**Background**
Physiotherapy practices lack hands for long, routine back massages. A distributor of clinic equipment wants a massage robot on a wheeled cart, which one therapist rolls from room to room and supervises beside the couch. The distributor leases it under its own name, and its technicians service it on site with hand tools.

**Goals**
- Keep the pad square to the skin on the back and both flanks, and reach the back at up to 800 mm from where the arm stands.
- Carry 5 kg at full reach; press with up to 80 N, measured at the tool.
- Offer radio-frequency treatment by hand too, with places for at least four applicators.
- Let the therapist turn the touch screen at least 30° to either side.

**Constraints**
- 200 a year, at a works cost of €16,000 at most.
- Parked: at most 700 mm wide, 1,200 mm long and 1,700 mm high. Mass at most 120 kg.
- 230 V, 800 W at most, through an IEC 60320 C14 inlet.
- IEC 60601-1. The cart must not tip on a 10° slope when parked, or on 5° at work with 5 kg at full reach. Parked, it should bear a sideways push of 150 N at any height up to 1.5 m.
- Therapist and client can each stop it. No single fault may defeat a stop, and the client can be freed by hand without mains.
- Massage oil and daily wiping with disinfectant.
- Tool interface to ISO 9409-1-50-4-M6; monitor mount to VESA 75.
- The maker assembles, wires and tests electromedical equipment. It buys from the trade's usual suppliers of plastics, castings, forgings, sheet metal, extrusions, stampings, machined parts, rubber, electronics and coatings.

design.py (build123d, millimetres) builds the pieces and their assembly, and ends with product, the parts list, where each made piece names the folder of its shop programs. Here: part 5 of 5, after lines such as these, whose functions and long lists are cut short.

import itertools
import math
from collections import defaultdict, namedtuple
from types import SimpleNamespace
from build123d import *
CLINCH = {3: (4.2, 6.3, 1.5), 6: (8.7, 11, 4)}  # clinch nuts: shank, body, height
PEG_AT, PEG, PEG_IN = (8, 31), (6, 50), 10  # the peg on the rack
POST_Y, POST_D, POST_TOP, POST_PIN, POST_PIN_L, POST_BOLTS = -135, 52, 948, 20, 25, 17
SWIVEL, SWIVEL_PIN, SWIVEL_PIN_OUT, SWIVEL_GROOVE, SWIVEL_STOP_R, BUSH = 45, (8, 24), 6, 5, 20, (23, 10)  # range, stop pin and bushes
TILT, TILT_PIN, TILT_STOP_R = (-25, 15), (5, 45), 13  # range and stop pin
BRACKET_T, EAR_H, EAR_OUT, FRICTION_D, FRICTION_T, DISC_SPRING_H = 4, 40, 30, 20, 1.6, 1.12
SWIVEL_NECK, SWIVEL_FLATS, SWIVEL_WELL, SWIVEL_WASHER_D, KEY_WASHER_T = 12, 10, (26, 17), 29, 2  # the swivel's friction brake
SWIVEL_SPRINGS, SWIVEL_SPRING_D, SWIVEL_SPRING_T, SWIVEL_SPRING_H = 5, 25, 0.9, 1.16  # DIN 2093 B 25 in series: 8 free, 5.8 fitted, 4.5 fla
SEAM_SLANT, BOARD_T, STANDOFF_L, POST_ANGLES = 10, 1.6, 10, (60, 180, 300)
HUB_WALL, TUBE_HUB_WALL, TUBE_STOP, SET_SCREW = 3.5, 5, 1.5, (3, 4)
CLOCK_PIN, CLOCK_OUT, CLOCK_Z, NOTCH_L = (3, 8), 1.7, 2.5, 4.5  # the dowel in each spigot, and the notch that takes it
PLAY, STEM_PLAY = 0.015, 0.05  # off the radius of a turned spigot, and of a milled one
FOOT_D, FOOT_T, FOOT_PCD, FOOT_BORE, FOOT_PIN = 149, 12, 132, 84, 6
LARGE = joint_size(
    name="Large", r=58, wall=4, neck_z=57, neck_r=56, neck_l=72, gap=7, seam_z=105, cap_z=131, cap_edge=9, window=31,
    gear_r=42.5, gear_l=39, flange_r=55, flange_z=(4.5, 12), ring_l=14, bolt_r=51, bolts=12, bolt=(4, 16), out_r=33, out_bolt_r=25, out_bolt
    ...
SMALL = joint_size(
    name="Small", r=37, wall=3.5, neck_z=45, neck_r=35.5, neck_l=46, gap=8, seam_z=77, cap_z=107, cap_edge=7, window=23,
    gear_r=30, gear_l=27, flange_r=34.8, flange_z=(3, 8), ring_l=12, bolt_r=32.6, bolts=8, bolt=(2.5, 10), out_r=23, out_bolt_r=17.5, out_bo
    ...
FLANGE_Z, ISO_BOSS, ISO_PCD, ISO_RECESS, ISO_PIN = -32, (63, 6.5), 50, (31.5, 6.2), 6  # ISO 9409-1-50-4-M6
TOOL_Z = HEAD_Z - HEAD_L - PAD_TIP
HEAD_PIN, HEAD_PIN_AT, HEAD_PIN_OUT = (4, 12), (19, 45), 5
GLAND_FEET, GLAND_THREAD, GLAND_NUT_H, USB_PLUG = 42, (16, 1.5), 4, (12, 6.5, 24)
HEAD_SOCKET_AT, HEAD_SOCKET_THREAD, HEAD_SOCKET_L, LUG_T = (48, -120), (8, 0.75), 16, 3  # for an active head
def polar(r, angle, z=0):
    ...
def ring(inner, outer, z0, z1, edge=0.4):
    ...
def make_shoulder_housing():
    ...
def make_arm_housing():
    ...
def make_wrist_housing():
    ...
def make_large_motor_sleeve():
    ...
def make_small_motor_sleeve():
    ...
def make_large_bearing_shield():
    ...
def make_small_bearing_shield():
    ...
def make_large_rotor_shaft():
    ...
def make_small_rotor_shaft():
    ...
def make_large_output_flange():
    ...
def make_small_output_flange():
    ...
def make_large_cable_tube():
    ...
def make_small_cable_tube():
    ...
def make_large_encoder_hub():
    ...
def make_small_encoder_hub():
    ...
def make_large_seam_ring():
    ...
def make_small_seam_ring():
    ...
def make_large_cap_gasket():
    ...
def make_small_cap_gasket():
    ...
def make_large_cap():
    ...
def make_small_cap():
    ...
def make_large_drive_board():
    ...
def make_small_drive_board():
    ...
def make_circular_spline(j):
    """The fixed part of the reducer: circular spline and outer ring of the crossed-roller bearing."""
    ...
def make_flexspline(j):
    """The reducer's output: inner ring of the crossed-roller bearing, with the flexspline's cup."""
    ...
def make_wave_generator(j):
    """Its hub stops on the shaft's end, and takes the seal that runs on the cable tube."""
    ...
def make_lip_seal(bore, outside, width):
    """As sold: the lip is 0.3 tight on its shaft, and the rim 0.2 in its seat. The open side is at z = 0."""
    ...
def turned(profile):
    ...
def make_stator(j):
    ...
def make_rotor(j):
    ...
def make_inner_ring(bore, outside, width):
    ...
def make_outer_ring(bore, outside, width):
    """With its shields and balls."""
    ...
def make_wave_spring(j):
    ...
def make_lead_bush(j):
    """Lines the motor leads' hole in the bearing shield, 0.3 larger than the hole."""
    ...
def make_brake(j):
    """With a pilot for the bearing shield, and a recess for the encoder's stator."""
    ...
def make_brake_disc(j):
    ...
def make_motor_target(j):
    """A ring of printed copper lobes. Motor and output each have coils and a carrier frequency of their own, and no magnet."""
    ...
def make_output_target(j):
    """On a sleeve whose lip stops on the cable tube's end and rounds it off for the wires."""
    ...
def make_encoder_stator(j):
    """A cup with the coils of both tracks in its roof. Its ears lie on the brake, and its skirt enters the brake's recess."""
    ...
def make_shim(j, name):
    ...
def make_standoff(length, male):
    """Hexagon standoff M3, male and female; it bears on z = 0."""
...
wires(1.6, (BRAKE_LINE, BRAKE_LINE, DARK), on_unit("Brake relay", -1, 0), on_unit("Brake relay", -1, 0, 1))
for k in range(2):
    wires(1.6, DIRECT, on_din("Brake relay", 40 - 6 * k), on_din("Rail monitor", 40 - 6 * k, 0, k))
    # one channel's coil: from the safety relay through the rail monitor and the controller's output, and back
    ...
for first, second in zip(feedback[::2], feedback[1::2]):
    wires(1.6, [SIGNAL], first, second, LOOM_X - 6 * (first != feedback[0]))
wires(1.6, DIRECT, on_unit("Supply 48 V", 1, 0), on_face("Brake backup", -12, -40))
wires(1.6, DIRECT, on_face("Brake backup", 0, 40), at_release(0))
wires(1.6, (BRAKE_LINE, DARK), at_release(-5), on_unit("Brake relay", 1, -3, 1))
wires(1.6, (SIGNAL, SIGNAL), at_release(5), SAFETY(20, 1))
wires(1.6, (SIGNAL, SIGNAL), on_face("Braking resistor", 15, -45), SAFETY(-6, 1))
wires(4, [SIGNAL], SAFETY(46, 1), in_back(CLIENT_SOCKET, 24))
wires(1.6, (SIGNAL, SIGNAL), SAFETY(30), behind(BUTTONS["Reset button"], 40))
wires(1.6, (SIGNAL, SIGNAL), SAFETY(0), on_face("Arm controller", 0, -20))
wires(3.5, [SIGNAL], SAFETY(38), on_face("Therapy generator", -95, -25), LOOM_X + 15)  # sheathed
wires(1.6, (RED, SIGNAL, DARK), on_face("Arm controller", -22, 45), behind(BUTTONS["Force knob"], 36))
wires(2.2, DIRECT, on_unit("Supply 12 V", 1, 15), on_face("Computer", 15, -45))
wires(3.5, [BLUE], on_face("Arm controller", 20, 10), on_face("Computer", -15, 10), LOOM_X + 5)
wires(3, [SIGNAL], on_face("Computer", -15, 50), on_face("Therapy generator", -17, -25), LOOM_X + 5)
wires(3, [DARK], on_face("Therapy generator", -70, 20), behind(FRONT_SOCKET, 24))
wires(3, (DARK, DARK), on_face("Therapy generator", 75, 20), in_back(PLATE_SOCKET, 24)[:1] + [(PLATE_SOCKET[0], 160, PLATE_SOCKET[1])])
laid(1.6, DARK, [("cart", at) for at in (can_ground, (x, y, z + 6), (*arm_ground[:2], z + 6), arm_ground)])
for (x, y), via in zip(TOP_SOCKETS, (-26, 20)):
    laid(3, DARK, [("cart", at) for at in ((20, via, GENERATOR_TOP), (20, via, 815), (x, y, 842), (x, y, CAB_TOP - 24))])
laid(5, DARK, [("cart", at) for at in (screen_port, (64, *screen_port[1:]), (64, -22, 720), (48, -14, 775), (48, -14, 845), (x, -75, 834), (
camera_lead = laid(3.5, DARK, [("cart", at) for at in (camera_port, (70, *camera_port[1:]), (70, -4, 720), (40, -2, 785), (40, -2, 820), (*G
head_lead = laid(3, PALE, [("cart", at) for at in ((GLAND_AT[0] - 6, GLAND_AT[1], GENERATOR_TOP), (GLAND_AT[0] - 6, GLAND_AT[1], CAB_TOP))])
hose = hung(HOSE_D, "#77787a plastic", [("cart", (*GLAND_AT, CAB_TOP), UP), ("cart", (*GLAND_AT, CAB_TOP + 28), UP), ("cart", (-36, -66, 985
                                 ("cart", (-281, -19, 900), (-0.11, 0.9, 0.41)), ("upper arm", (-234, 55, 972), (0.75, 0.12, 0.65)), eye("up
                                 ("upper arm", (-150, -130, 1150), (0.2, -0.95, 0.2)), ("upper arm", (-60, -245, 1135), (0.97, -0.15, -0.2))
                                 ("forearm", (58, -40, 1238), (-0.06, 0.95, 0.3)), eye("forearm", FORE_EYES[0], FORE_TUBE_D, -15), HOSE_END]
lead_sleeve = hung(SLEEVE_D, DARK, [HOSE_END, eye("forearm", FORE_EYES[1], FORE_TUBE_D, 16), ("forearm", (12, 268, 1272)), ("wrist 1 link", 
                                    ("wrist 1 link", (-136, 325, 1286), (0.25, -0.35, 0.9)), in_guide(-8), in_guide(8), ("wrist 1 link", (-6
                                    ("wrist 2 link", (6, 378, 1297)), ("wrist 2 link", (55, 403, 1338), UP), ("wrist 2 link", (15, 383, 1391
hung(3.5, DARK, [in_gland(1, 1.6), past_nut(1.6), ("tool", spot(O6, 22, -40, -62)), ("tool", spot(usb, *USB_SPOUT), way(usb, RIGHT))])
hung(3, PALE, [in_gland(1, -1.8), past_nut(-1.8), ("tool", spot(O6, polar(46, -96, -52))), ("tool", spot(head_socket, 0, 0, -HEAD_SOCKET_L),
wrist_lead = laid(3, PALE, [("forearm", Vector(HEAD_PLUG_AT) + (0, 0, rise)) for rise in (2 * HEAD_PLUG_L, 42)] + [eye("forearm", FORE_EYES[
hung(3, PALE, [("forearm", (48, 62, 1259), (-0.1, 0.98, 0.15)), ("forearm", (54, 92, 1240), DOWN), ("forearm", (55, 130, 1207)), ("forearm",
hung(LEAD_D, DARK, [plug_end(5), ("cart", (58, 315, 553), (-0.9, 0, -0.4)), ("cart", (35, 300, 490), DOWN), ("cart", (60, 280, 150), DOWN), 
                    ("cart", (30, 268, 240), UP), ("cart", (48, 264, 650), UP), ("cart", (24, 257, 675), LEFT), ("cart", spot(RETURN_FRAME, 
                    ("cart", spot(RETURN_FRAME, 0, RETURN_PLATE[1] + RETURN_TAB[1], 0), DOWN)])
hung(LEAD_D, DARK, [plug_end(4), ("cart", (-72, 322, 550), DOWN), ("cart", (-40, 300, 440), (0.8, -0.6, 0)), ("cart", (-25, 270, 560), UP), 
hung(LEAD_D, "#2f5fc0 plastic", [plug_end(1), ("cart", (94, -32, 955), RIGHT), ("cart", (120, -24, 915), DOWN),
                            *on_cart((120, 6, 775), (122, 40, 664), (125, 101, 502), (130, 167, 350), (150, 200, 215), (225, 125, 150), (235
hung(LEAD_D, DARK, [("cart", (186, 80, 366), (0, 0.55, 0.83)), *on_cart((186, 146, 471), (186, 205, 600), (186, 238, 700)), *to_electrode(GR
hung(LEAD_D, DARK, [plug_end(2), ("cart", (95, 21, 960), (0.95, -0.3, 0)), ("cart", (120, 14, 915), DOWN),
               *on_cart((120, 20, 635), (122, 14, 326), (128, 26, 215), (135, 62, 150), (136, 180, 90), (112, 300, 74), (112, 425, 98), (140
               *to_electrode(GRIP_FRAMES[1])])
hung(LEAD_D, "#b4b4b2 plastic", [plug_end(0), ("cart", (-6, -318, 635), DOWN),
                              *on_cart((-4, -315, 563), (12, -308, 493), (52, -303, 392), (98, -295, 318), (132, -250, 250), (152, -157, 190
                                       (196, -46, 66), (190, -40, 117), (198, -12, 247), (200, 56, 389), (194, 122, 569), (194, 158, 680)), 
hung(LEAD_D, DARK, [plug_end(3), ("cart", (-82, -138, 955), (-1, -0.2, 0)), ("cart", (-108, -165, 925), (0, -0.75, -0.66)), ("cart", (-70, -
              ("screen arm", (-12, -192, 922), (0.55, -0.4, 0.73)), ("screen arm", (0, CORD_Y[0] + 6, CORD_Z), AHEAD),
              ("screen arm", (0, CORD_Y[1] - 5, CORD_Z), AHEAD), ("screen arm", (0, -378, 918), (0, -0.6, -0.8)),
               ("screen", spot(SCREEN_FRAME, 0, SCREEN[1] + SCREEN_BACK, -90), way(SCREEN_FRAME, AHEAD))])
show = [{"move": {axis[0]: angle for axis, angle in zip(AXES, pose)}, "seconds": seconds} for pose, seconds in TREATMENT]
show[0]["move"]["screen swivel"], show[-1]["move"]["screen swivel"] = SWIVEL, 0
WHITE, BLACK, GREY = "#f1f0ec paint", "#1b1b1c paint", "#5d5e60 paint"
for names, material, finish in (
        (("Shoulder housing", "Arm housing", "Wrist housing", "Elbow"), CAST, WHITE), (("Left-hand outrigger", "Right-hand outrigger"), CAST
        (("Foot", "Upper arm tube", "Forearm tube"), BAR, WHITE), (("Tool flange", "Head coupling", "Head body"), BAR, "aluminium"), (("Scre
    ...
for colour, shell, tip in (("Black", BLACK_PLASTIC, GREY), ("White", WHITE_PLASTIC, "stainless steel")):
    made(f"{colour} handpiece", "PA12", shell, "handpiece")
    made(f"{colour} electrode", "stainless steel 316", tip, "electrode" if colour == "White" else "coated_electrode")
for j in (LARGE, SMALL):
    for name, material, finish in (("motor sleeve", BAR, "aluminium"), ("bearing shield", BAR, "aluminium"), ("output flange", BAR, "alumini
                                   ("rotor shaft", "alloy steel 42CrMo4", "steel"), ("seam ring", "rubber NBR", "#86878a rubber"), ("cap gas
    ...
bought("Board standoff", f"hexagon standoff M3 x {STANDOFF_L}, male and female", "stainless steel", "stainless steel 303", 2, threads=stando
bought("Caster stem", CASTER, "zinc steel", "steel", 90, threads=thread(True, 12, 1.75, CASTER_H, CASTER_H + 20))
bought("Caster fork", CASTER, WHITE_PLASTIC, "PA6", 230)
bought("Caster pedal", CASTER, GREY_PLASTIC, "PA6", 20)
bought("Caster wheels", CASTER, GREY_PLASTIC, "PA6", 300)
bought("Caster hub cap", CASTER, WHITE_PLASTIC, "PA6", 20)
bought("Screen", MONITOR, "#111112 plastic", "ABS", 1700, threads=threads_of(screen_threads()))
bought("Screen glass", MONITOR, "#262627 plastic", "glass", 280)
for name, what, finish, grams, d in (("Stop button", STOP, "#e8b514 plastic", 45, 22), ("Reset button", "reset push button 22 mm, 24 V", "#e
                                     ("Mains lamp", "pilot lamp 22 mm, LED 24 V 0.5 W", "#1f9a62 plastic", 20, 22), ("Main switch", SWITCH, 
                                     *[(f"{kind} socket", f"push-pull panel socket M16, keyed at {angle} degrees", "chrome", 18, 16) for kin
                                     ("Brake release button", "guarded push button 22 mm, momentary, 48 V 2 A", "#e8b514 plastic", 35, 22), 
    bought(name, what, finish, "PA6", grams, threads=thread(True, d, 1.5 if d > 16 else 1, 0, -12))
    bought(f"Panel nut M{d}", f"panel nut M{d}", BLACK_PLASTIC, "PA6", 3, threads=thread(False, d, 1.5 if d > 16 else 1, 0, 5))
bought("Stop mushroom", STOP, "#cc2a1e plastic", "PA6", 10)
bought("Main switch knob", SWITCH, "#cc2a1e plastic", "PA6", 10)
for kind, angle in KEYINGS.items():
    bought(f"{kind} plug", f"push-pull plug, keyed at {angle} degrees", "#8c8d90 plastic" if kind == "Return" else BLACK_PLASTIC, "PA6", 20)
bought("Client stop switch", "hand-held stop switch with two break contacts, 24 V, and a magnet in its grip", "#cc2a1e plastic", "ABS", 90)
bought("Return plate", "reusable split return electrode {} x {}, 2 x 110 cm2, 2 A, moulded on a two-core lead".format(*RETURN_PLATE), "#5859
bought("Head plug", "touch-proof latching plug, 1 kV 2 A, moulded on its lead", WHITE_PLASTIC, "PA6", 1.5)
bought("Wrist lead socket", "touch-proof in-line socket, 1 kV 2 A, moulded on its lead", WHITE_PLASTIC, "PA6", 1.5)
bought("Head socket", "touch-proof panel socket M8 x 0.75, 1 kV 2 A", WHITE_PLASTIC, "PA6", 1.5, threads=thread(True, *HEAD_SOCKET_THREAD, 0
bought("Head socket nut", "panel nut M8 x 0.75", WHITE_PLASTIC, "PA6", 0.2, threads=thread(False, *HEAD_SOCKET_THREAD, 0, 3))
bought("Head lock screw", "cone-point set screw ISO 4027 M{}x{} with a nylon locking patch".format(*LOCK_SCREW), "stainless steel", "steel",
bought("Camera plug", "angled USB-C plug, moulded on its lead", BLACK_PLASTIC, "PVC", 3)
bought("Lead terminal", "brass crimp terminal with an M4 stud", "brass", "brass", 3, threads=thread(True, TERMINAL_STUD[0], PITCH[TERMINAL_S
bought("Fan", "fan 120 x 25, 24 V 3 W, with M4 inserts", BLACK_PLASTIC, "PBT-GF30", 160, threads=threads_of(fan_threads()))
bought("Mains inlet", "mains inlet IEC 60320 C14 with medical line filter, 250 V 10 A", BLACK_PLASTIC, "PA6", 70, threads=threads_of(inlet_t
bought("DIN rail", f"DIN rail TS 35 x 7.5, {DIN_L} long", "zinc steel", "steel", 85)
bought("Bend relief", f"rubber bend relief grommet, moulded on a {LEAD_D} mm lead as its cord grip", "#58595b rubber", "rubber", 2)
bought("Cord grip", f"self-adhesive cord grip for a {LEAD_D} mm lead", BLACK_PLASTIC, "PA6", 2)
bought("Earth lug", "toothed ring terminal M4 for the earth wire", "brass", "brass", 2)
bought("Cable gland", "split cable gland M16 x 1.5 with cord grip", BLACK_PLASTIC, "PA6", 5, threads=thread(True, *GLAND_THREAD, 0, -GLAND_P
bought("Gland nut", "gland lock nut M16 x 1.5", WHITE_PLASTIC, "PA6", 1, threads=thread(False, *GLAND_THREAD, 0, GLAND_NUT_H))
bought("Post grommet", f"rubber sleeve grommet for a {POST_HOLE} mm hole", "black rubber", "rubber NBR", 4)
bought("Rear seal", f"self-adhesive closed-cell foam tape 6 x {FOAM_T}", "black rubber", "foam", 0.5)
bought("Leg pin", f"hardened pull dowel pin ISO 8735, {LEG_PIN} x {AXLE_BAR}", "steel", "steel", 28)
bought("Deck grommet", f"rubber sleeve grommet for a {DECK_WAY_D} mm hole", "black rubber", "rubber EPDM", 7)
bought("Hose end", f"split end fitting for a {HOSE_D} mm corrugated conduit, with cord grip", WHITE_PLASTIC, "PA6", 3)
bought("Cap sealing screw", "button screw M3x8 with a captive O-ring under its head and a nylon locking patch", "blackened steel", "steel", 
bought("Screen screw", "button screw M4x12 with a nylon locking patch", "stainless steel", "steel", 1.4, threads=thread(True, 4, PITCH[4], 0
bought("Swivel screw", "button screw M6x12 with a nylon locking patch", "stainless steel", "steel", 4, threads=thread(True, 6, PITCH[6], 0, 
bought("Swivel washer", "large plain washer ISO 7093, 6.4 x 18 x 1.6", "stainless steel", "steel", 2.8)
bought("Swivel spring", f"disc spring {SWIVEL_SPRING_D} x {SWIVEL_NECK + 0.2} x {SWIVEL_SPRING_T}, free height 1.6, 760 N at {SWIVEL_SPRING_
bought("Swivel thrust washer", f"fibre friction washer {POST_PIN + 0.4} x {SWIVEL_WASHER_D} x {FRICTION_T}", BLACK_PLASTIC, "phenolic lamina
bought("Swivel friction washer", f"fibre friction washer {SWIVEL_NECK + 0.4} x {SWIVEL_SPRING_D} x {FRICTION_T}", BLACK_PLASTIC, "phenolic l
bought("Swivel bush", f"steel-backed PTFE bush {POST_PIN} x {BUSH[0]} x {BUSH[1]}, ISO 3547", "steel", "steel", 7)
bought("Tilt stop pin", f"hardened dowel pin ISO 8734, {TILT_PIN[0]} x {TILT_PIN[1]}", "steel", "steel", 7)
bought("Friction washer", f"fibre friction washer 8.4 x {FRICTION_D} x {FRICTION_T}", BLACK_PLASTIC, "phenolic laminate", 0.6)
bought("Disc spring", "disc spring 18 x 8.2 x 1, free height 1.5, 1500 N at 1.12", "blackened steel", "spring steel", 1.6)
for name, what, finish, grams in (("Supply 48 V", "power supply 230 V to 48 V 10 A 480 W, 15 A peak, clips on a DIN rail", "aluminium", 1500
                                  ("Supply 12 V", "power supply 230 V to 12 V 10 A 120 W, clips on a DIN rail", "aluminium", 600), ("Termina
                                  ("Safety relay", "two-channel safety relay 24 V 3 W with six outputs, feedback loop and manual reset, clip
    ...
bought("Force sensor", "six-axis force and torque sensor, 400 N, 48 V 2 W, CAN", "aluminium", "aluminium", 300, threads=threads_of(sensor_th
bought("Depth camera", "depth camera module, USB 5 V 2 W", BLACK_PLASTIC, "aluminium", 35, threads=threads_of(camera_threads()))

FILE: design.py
pieces |= {"Clocking dowel": {"bought": "ISO2338 {}x{}".format(*CLOCK_PIN)}, "Rack peg": {"bought": "ISO2338 {}x{}".format(*PEG), "finish": "stainless steel"},
           "Foot dowel": {"bought": "ISO2338 6x16"}, "Tool dowel": {"bought": "ISO2338 6x12"}, "Head dowel": {"bought": "ISO2338 {}x{}".format(*HEAD_PIN)}, "Swivel stop pin": {"bought": "ISO2338 8x24"},
           "Earth stud": {"bought": "STUD M4x10", "finish": WHITE}, **{f"Clinch nut M{d}": {"bought": f"CLINCH M{d}"} for d in CLINCH}, "Pivot nut": {"bought": "ISO7040 M8"}, "Earth nut": {"bought": "ISO4032 M4"}}
tolerances = {}
for j, socket in ((LARGE, "Foot"), (SMALL, "Tool flange")):
    # the bearings' seats are drawn at the middle of k5
    tolerances[f"{j.name} rotor shaft"] = {"features": [{"at": [j.seat_d / 2, 0, z + j.race_w / 2], "size": "js5"} for z in (j.front_bearing, j.shield_z)]}
    tolerances[f"{j.name} output flange"] = {"features": [{"at": list(polar(j.spigot_r - PLAY, 135, -j.gap - 1)), "size": "h8"}]}
    tolerances[socket] = {"features": [{"at": list(polar(j.spigot_r, 135, -j.gap - 1)), "size": "H8"}]}
    # what centres the encoder's stator, and the made sizes that its shims take up
    tolerances[f"{j.name} bearing shield"] = {"datums": [list(polar(j.tie_r, 0, j.shield_z)), list(polar(j.race_r, 0, j.shield_z + 2))],
                                              "features": [{"at": list(polar(j.lip_r, 0, j.brake_z - 1)), "size": "H7", "position": 0.02}, {"at": list(polar(j.tie_r, 0, j.brake_z)), "place": 0.05}]}
    for name, r, base, face in (("motor sleeve", j.tie_r, j.gear_l, j.shield_z), ("cable tube", (j.tube_d + j.tube_bore) / 4, *j.tube_z)):
        tolerances[f"{j.name} {name}"] = {"datums": [[r, 0, base]], "features": [{"at": [r, 0, face], "place": 0.05}]}
tolerances["Screen post"] = {"datums": [[POST_D / 2 - 3, 0, POST_SHOULDER]], "features": [{"at": [0, SWIVEL_NECK / 2 - 1.5, POST_END], "place": 0.05}]}
tolerances["Screen arm"] = {"datums": [[BUSH[0] / 2 + 2, 0, 0]], "features": [{"at": [SWIVEL_NECK - 2, WELL_Z - POST_TOP, 0], "place": 0.1}]}
tolerances["together"] = [["Axle bar", "Left-hand outrigger"], ["Axle bar", "Right-hand outrigger"]]


def copies(name, shape):
    return [place * shape for place in places[name]]


if __name__ == "__main__":
    assembly = Compound(children=[
        *copies("Large motor sleeve", make_large_motor_sleeve()),  # Large motor sleeve
        *copies("Large rotor shaft", make_large_rotor_shaft()),  # Large rotor shaft
        *copies("Large bearing shield", make_large_bearing_shield()),  # Large bearing shield
        *copies("Large output flange", make_large_output_flange()),  # Large output flange
        *copies("Large cable tube", make_large_cable_tube()),  # Large cable tube
        *copies("Large encoder hub", make_large_encoder_hub()),  # Large encoder hub
        *copies("Large seam ring", make_large_seam_ring()),  # Large seam ring
        *copies("Shoulder housing", make_shoulder_housing()),  # Shoulder housing
        *copies("Large drive board", make_large_drive_board()),  # Large drive board
        *copies("Large cap gasket", make_large_cap_gasket()),  # Large cap gasket
        *copies("Large cap", make_large_cap()),  # Large cap
        *copies("Arm housing", make_arm_housing()),  # Arm housing
        *copies("Small motor sleeve", make_small_motor_sleeve()),  # Small motor sleeve
        *copies("Small rotor shaft", make_small_rotor_shaft()),  # Small rotor shaft
        *copies("Small bearing shield", make_small_bearing_shield()),  # Small bearing shield
        *copies("Small output flange", make_small_output_flange()),  # Small output flange
        *copies("Small cable tube", make_small_cable_tube()),  # Small cable tube
        *copies("Small encoder hub", make_small_encoder_hub()),  # Small encoder hub
        *copies("Small seam ring", make_small_seam_ring()),  # Small seam ring
        *copies("Wrist housing", make_wrist_housing()),  # Wrist housing
        *copies("Small drive board", make_small_drive_board()),  # Small drive board
        *copies("Small cap gasket", make_small_cap_gasket()),  # Small cap gasket
        *copies("Small cap", make_small_cap()),  # Small cap
        *copies("Floor plate", make_floor_plate()),  # Floor plate
        *copies("Deck", make_deck()),  # Deck
        *copies("Upright", make_upright()),  # Upright
        *copies("Side rim", make_side_rim()),  # Side rim
        *copies("Axle bar", make_axle_bar()),  # Axle bar
        *copies("Rear strip", make_rear_strip()),  # Rear strip
        *copies("Band", make_band()),  # Band
        *copies("Rear corner", make_rear_corner()),  # Rear corner
        *copies("Right-hand outrigger", make_right_hand_outrigger()),  # Right-hand outrigger
        *copies("Left-hand outrigger", make_left_hand_outrigger()),  # Left-hand outrigger
        *copies("Ballast plate", make_ballast_plate()),  # Ballast plate
        *copies("Cable bar", make_cable_bar()),  # Cable bar
        *copies("Screen post", make_screen_post()),  # Screen post
        *copies("Equipment plate", make_equipment_plate()),  # Equipment plate
        *copies("Power board", make_power_board()),  # Power board
        *copies("Foot", make_foot()),  # Foot
        *copies("Foot gasket", make_foot_gasket()),  # Foot gasket
        *copies("Trim half", make_trim_half()),  # Trim half
        *copies("Upper arm tube", make_upper_arm_tube()),  # Upper arm tube
        *copies("Elbow", make_elbow()),  # Elbow
        *copies("Forearm tube", make_forearm_tube()),  # Forearm tube
        *copies("Upper arm seam ring", make_upper_arm_seam_ring()),  # Upper arm seam ring
        *copies("Forearm seam ring", make_forearm_seam_ring()),  # Forearm seam ring
        *copies("Tool flange", make_tool_flange()),  # Tool flange
        *copies("Head body", make_head_body()),  # Head body
        *copies("Massage pad", make_massage_pad()),  # Massage pad
        *copies("Head coupling", make_head_coupling()),  # Head coupling
        *copies("Camera housing", make_camera_housing()),  # Camera housing
        *copies("Lead bracket", make_lead_bracket()),  # Lead bracket
        *copies("Lead guide", make_lead_guide()),  # Lead guide
        *copies("Upper hose clamp", make_upper_hose_clamp()),  # Upper hose clamp
        *copies("Fore hose clamp", make_fore_hose_clamp()),  # Fore hose clamp
        *copies("Rear panel", make_rear_panel()),  # Rear panel
        *copies("Plate holder", make_plate_holder()),  # Plate holder
        *copies("Side panel", make_side_panel()),  # Side panel
        *copies("Header panel", make_header_panel()),  # Header panel
        *copies("Rail spacer", make_rail_spacer()),  # Rail spacer
        *copies("Side rail", make_side_rail()),  # Side rail
        *copies("Rack", make_rack()),  # Rack
        *copies("Probe clip", make_probe_clip()),  # Probe clip
        *copies("Probe", make_probe()),  # Probe
        *copies("Black handpiece", make_handpiece()),  # Black handpiece
        *copies("Black electrode", make_coated_electrode()),  # Black electrode
        *copies("White handpiece", make_handpiece()),  # White handpiece
        *copies("White electrode", make_electrode()),  # White electrode
        *copies("Screen arm", make_screen_arm()),  # Screen arm
        *copies("Swivel key washer", make_swivel_key_washer()),  # Swivel key washer
        *copies("Tilt bracket", make_tilt_bracket()),  # Tilt bracket
        *copies("Large circular spline", make_circular_spline(LARGE)),  # Large circular spline
        *copies("Large flexspline", make_flexspline(LARGE)),  # Large flexspline
        *copies("Large wave generator", make_wave_generator(LARGE)),  # Large wave generator
        *copies("Large stator", make_stator(LARGE)),  # Large stator
        *copies("Large rotor", make_rotor(LARGE)),  # Large rotor
        *copies("Large bearing outer ring", make_outer_ring(*LARGE.bearing)),  # Large bearing outer ring
        *copies("Large bearing inner ring", make_inner_ring(*LARGE.bearing)),  # Large bearing inner ring
        *copies("Large tube bearing outer ring", make_outer_ring(*LARGE.tube_bearing)),  # Large tube bearing outer ring
        *copies("Large tube bearing inner ring", make_inner_ring(*LARGE.tube_bearing)),  # Large tube bearing inner ring
        *copies("Large shaft seal", make_lip_seal(*LARGE.shaft_seal)),  # Large shaft seal
        *copies("Large tube seal", make_lip_seal(*LARGE.tube_seal)),  # Large tube seal
        *copies("Large reducer dowel", make_dowel(*LARGE.gear_pin)),  # Large reducer dowel
        *copies("Large brake", make_brake(LARGE)),  # Large brake
        *copies("Large brake disc", make_brake_disc(LARGE)),  # Large brake disc
        *copies("Large lead bush", make_lead_bush(LARGE)),  # Large lead bush
        *copies("Large encoder stator", make_encoder_stator(LARGE)),  # Large encoder stator
        *copies("Large motor encoder target", make_motor_target(LARGE)),  # Large motor encoder target
        *copies("Large output encoder target", make_output_target(LARGE)),  # Large output encoder target
        *copies("Large hub shim", make_shim(LARGE, "hub shim")),  # Large hub shim
        *copies("Large tube shim", make_shim(LARGE, "tube shim")),  # Large tube shim
        *copies("Large wave spring", make_wave_spring(LARGE)),  # Large wave spring
        *copies("Large brake standoff", make_brake_standoff(LARGE)),  # Large brake standoff
        *copies("Board standoff", make_standoff(STANDOFF_L, 6)),  # Board standoff
        *copies("Cap sealing screw", make_screw(7380, 3, 8)),  # Cap sealing screw
        *copies("Small circular spline", make_circular_spline(SMALL)),  # Small circular spline
        *copies("Small flexspline", make_flexspline(SMALL)),  # Small flexspline
        *copies("Small wave generator", make_wave_generator(SMALL)),  # Small wave generator
        *copies("Small stator", make_stator(SMALL)),  # Small stator
        *copies("Small rotor", make_rotor(SMALL)),  # Small rotor
        *copies("Small bearing outer ring", make_outer_ring(*SMALL.bearing)),  # Small bearing outer ring
        *copies("Small bearing inner ring", make_inner_ring(*SMALL.bearing)),  # Small bearing inner ring
        *copies("Small tube bearing outer ring", make_outer_ring(*SMALL.tube_bearing)),  # Small tube bearing outer ring
        *copies("Small tube bearing inner ring", make_inner_ring(*SMALL.tube_bearing)),  # Small tube bearing inner ring
        *copies("Small shaft seal", make_lip_seal(*SMALL.shaft_seal)),  # Small shaft seal
        *copies("Small tube seal", make_lip_seal(*SMALL.tube_seal)),  # Small tube seal
        *copies("Small reducer dowel", make_dowel(*SMALL.gear_pin)),  # Small reducer dowel
        *copies("Small brake", make_brake(SMALL)),  # Small brake
        *copies("Small brake disc", make_brake_disc(SMALL)),  # Small brake disc
        *copies("Small lead bush", make_lead_bush(SMALL)),  # Small lead bush
        *copies("Small encoder stator", make_encoder_stator(SMALL)),  # Small encoder stator
        *copies("Small motor encoder target", make_motor_target(SMALL)),  # Small motor encoder target
        *copies("Small output encoder target", make_output_target(SMALL)),  # Small output encoder target
        *copies("Small hub shim", make_shim(SMALL, "hub shim")),  # Small hub shim
        *copies("Small tube shim", make_shim(SMALL, "tube shim")),  # Small tube shim
        *copies("Small wave spring", make_wave_spring(SMALL)),  # Small wave spring
        *copies("Small brake standoff", make_brake_standoff(SMALL)),  # Small brake standoff
        *copies("Clinch nut M6", make_clinch_nut(6)),  # Clinch nut M6
        *copies("Clinch nut M3", make_clinch_nut(3)),  # Clinch nut M3
        *copies("Deck grommet", make_deck_grommet()),  # Deck grommet
        *copies("Post grommet", make_post_grommet()),  # Post grommet
        *copies("Rear seal", make_rear_seal()),  # Rear seal
        *copies("Leg pin", make_leg_pin()),  # Leg pin
        *copies("Caster stem", make_caster_stem()),  # Caster stem
        *copies("Caster fork", make_caster_fork()),  # Caster fork
        *copies("Caster pedal", make_caster_pedal()),  # Caster pedal
        *copies("Caster wheels", make_caster_wheels()),  # Caster wheels
        *copies("Caster hub cap", make_caster_hub_cap()),  # Caster hub cap
        *copies("Reset button", make_reset_button()),  # Reset button
        *copies("Panel nut M22", make_nut(22, 27, 5)),  # Panel nut M22
        *copies("Force knob", make_force_knob()),  # Force knob
        *copies("Stop button", make_stop_collar()),  # Stop button
        *copies("Stop mushroom", make_mushroom()),  # Stop mushroom
        *copies("Mains lamp", make_mains_lamp()),  # Mains lamp
        *copies("Main switch", make_main_switch()),  # Main switch
        *copies("Main switch knob", make_switch_knob()),  # Main switch knob
        *copies("Fuse holder", make_fuse_holder()),  # Fuse holder
        *copies("Panel nut M16", make_nut(16, 19, 5)),  # Panel nut M16
        *copies("Return socket", make_socket("Return")),  # Return socket
        *copies("Applicator socket", make_socket("Applicator")),  # Applicator socket
        *copies("Coated applicator socket", make_socket("Coated applicator")),  # Coated applicator socket
        *copies("Plate socket", make_socket("Plate")),  # Plate socket
        *copies("Screen socket", make_socket("Screen")),  # Screen socket

        *copies("Client stop socket", make_socket("Client stop")),  # Client stop socket
        *copies("Brake release button", make_release_button()),  # Brake release button
        *copies("Client stop switch", make_client_stop()),  # Client stop switch
        *copies("Return plate", make_return_plate()),  # Return plate
        *copies("Hose gland", make_hose_gland()),  # Hose gland
        *copies("Panel nut M32", make_nut(32, 38, 5)),  # Panel nut M32
        *copies("DIN rail", make_din_rail()),  # DIN rail
        *copies("Supply 48 V", make_din_unit("Supply 48 V")),  # Supply 48 V
        *copies("Supply 24 V", make_din_unit("Supply 24 V")),  # Supply 24 V
        *copies("Supply 12 V", make_din_unit("Supply 12 V")),  # Supply 12 V
        *copies("Terminal block", make_din_unit("Terminal block")),  # Terminal block
        *copies("Safety relay", make_din_unit("Safety relay")),  # Safety relay
        *copies("Contactor", make_din_unit("Contactor")),  # Contactor
        *copies("Brake relay", make_din_unit("Brake relay")),  # Brake relay
        *copies("Rail monitor", make_din_unit("Rail monitor")),  # Rail monitor
        *copies("Brake backup", make_box_unit("Brake backup")),  # Brake backup
        *copies("Braking resistor", make_box_unit("Braking resistor")),  # Braking resistor
        *copies("Arm controller", make_box_unit("Arm controller")),  # Arm controller
        *copies("Computer", make_box_unit("Computer")),  # Computer
        *copies("Therapy generator", make_box_unit("Therapy generator")),  # Therapy generator
        *copies("Earth lug", make_earth_lug()),  # Earth lug
        *copies("Foot dowel", make_dowel(FOOT_PIN, 16)),  # Foot dowel
        *copies("Tool dowel", make_dowel(ISO_PIN, 12)),  # Tool dowel
        *copies("Clocking dowel", make_dowel(*CLOCK_PIN)),  # Clocking dowel
        *copies("Force sensor", make_force_sensor()),  # Force sensor
        *copies("Depth camera", make_depth_camera()),  # Depth camera
        *copies("Camera plug", make_usb_plug()),  # Camera plug
        *copies("Cable gland", make_split_gland()),  # Cable gland
        *copies("Gland nut", make_nut(GLAND_THREAD[0], 19, GLAND_NUT_H)),  # Gland nut
        *copies("Hose end", make_hose_end()),  # Hose end
        *copies("Fan", make_fan()),  # Fan
        *copies("Mains inlet", make_mains_inlet()),  # Mains inlet
        *copies("Earth nut", make_nut(4, 7, 3.2)),  # Earth nut
        *copies("Earth stud", make_earth_stud()),  # Earth stud
        *copies("Bend relief", make_bend_relief()),  # Bend relief
        *copies("Return plug", make_plug("Return")),  # Return plug
        *copies("Applicator plug", make_plug("Applicator")),  # Applicator plug
        *copies("Coated applicator plug", make_plug("Coated applicator")),  # Coated applicator plug
        *copies("Plate plug", make_plug("Plate")),  # Plate plug
        *copies("Screen plug", make_plug("Screen")),  # Screen plug
        *copies("Client stop plug", make_plug("Client stop")),  # Client stop plug
        *copies("Head plug", make_head_plug()),  # Head plug
        *copies("Wrist lead socket", make_wrist_lead_socket()),  # Wrist lead socket
        *copies("Head socket", make_head_socket()),  # Head socket
        *copies("Head socket nut", make_nut(HEAD_SOCKET_THREAD[0], 11, 3)),  # Head socket nut
        *copies("Head dowel", make_dowel(*HEAD_PIN)),  # Head dowel
        *copies("Head lock screw", make_head_lock_screw()),  # Head lock screw
        *copies("Lead terminal", make_lead_terminal()),  # Lead terminal
        *copies("Rack peg", make_dowel(*PEG)),  # Rack peg
        *copies("Swivel stop pin", make_dowel(*SWIVEL_PIN)),  # Swivel stop pin
        *copies("Tilt stop pin", make_dowel(*TILT_PIN)),  # Tilt stop pin
        *copies("Swivel bush", make_swivel_bush()),  # Swivel bush
        *copies("Swivel thrust washer", make_friction_washer(POST_PIN, SWIVEL_WASHER_D)),  # Swivel thrust washer
        *copies("Swivel friction washer", make_friction_washer(SWIVEL_NECK, SWIVEL_SPRING_D)),  # Swivel friction washer
        *copies("Swivel spring", make_disc_spring(SWIVEL_NECK, SWIVEL_SPRING_D, SWIVEL_SPRING_T, SWIVEL_SPRING_H)),  # Swivel spring
        *copies("Swivel washer", turned(ring(3.2, 9, 0, 1.6, 0))),  # Swivel washer
        *copies("Swivel screw", make_screw(7380, 6, 12)),  # Swivel screw
        *copies("Cord grip", make_cord_grip()),  # Cord grip
        *copies("Friction washer", make_friction_washer(8, FRICTION_D)),  # Friction washer
        *copies("Screen", make_screen()),  # Screen
        *copies("Screen glass", make_screen_glass()),  # Screen glass
        *copies("Screen screw", make_screw(7380, 4, 12)),  # Screen screw
        *copies("Disc spring", make_disc_spring(8, 18, 1, DISC_SPRING_H)),  # Disc spring
        *copies("Pivot nut", make_pivot_nut()),  # Pivot nut
        *copies("Cap screw M3x55, thread lock", make_screw(4762, 3, 55)),  # Cap screw M3x55, thread lock
        *copies("Cap screw M4x16, thread lock", make_screw(4762, 4, 16)),  # Cap screw M4x16, thread lock
        *copies("Cap screw M5x16, thread lock", make_screw(4762, 5, 16)),  # Cap screw M5x16, thread lock
        *copies("Cap screw M2.5x45, thread lock", make_screw(4762, 2.5, 45)),  # Cap screw M2.5x45, thread lock
        *copies("Cap screw M2.5x10, thread lock", make_screw(4762, 2.5, 10)),  # Cap screw M2.5x10, thread lock
        *copies("Cap screw M3x12, thread lock", make_screw(4762, 3, 12)),  # Cap screw M3x12, thread lock
        *copies("Cap screw M8x60, thread lock", make_screw(4762, 8, 60)),  # Cap screw M8x60, thread lock
        *copies("Set screw M3x4, thread lock", make_screw(4026, *SET_SCREW)),  # Set screw M3x4, thread lock
        *copies("Button screw M3x6, thread lock", make_screw(7380, 3, 6)),  # Button screw M3x6, thread lock
        *copies("Button screw M5x10", make_screw(7380, 5, 10)),  # Button screw M5x10
        *copies("Cap screw M8x25, thread lock", make_screw(4762, 8, 25)),  # Cap screw M8x25, thread lock
        *copies("Button screw M4x6", make_screw(7380, 4, 6)),  # Button screw M4x6
        *copies("Button screw M3x8", make_screw(7380, 3, 8)),  # Button screw M3x8
        *copies("Button screw M4x10", make_screw(7380, 4, 10)),  # Button screw M4x10
        *copies("Countersunk screw M4x16, thread lock", make_screw(10642, 4, 16)),  # Countersunk screw M4x16, thread lock
        *copies("Button screw M3x6", make_screw(7380, 3, 6)),  # Button screw M3x6
        *copies("Countersunk screw M4x10, thread lock", make_screw(10642, 4, 10)),  # Countersunk screw M4x10, thread lock
        *copies("Countersunk screw M3x10, thread lock", make_screw(10642, 3, 10)),  # Countersunk screw M3x10, thread lock
        *copies("Cap screw M6x16, thread lock", make_screw(4762, 6, 16)),  # Cap screw M6x16, thread lock
        *copies("Button screw M3x8, thread lock", make_screw(7380, 3, 8)),  # Button screw M3x8, thread lock
        *copies("Button screw M3x10, thread lock", make_screw(7380, 3, 10)),  # Button screw M3x10, thread lock
        *copies("Button screw M4x8, thread lock", make_screw(7380, 4, 8)),  # Button screw M4x8, thread lock
        *copies("Cap screw M6x45, thread lock", make_screw(4762, 6, 45)),  # Cap screw M6x45, thread lock
        *copies("Cap screw M6x35, thread lock", make_screw(4762, 6, 35)),  # Cap screw M6x35, thread lock
        *copies("Cap screw M4x20, thread lock", make_screw(4762, 4, 20)),  # Cap screw M4x20, thread lock
        *copies("Cap screw M8x55, thread lock", make_screw(4762, 8, 55)),  # Cap screw M8x55, thread lock
    ])

    product = {
        "name": "Mobile massage robot with a six-axis arm",
        "yearly": 200,
        "pieces": pieces,
        "bodies": dict(bodies),
        "joins": joins,
        "joints": joints,
        "stops": stops,
        "couples": couples,
        "drives": drives,
        # the arm's own rating. With the casters trailing inward the cart tips at 21 degrees parked, at 15 in its worst pose, and at 10 with this load stretched out sideways over the rack.
        "tools": [{"on": "Massage pad-1", "at": spot(O6, 0, 0, TOOL_Z), "payload_kg": 5}],
        "cables": cables,
        "order": order,
        "show": show,
        "tolerances": tolerances,
        "spec": {"grams": 117000, "volts": 230, "watts": 800, "loads": [{"on": "Massage pad-1", "newtons": 80, "way": way(O6)}]},
    }
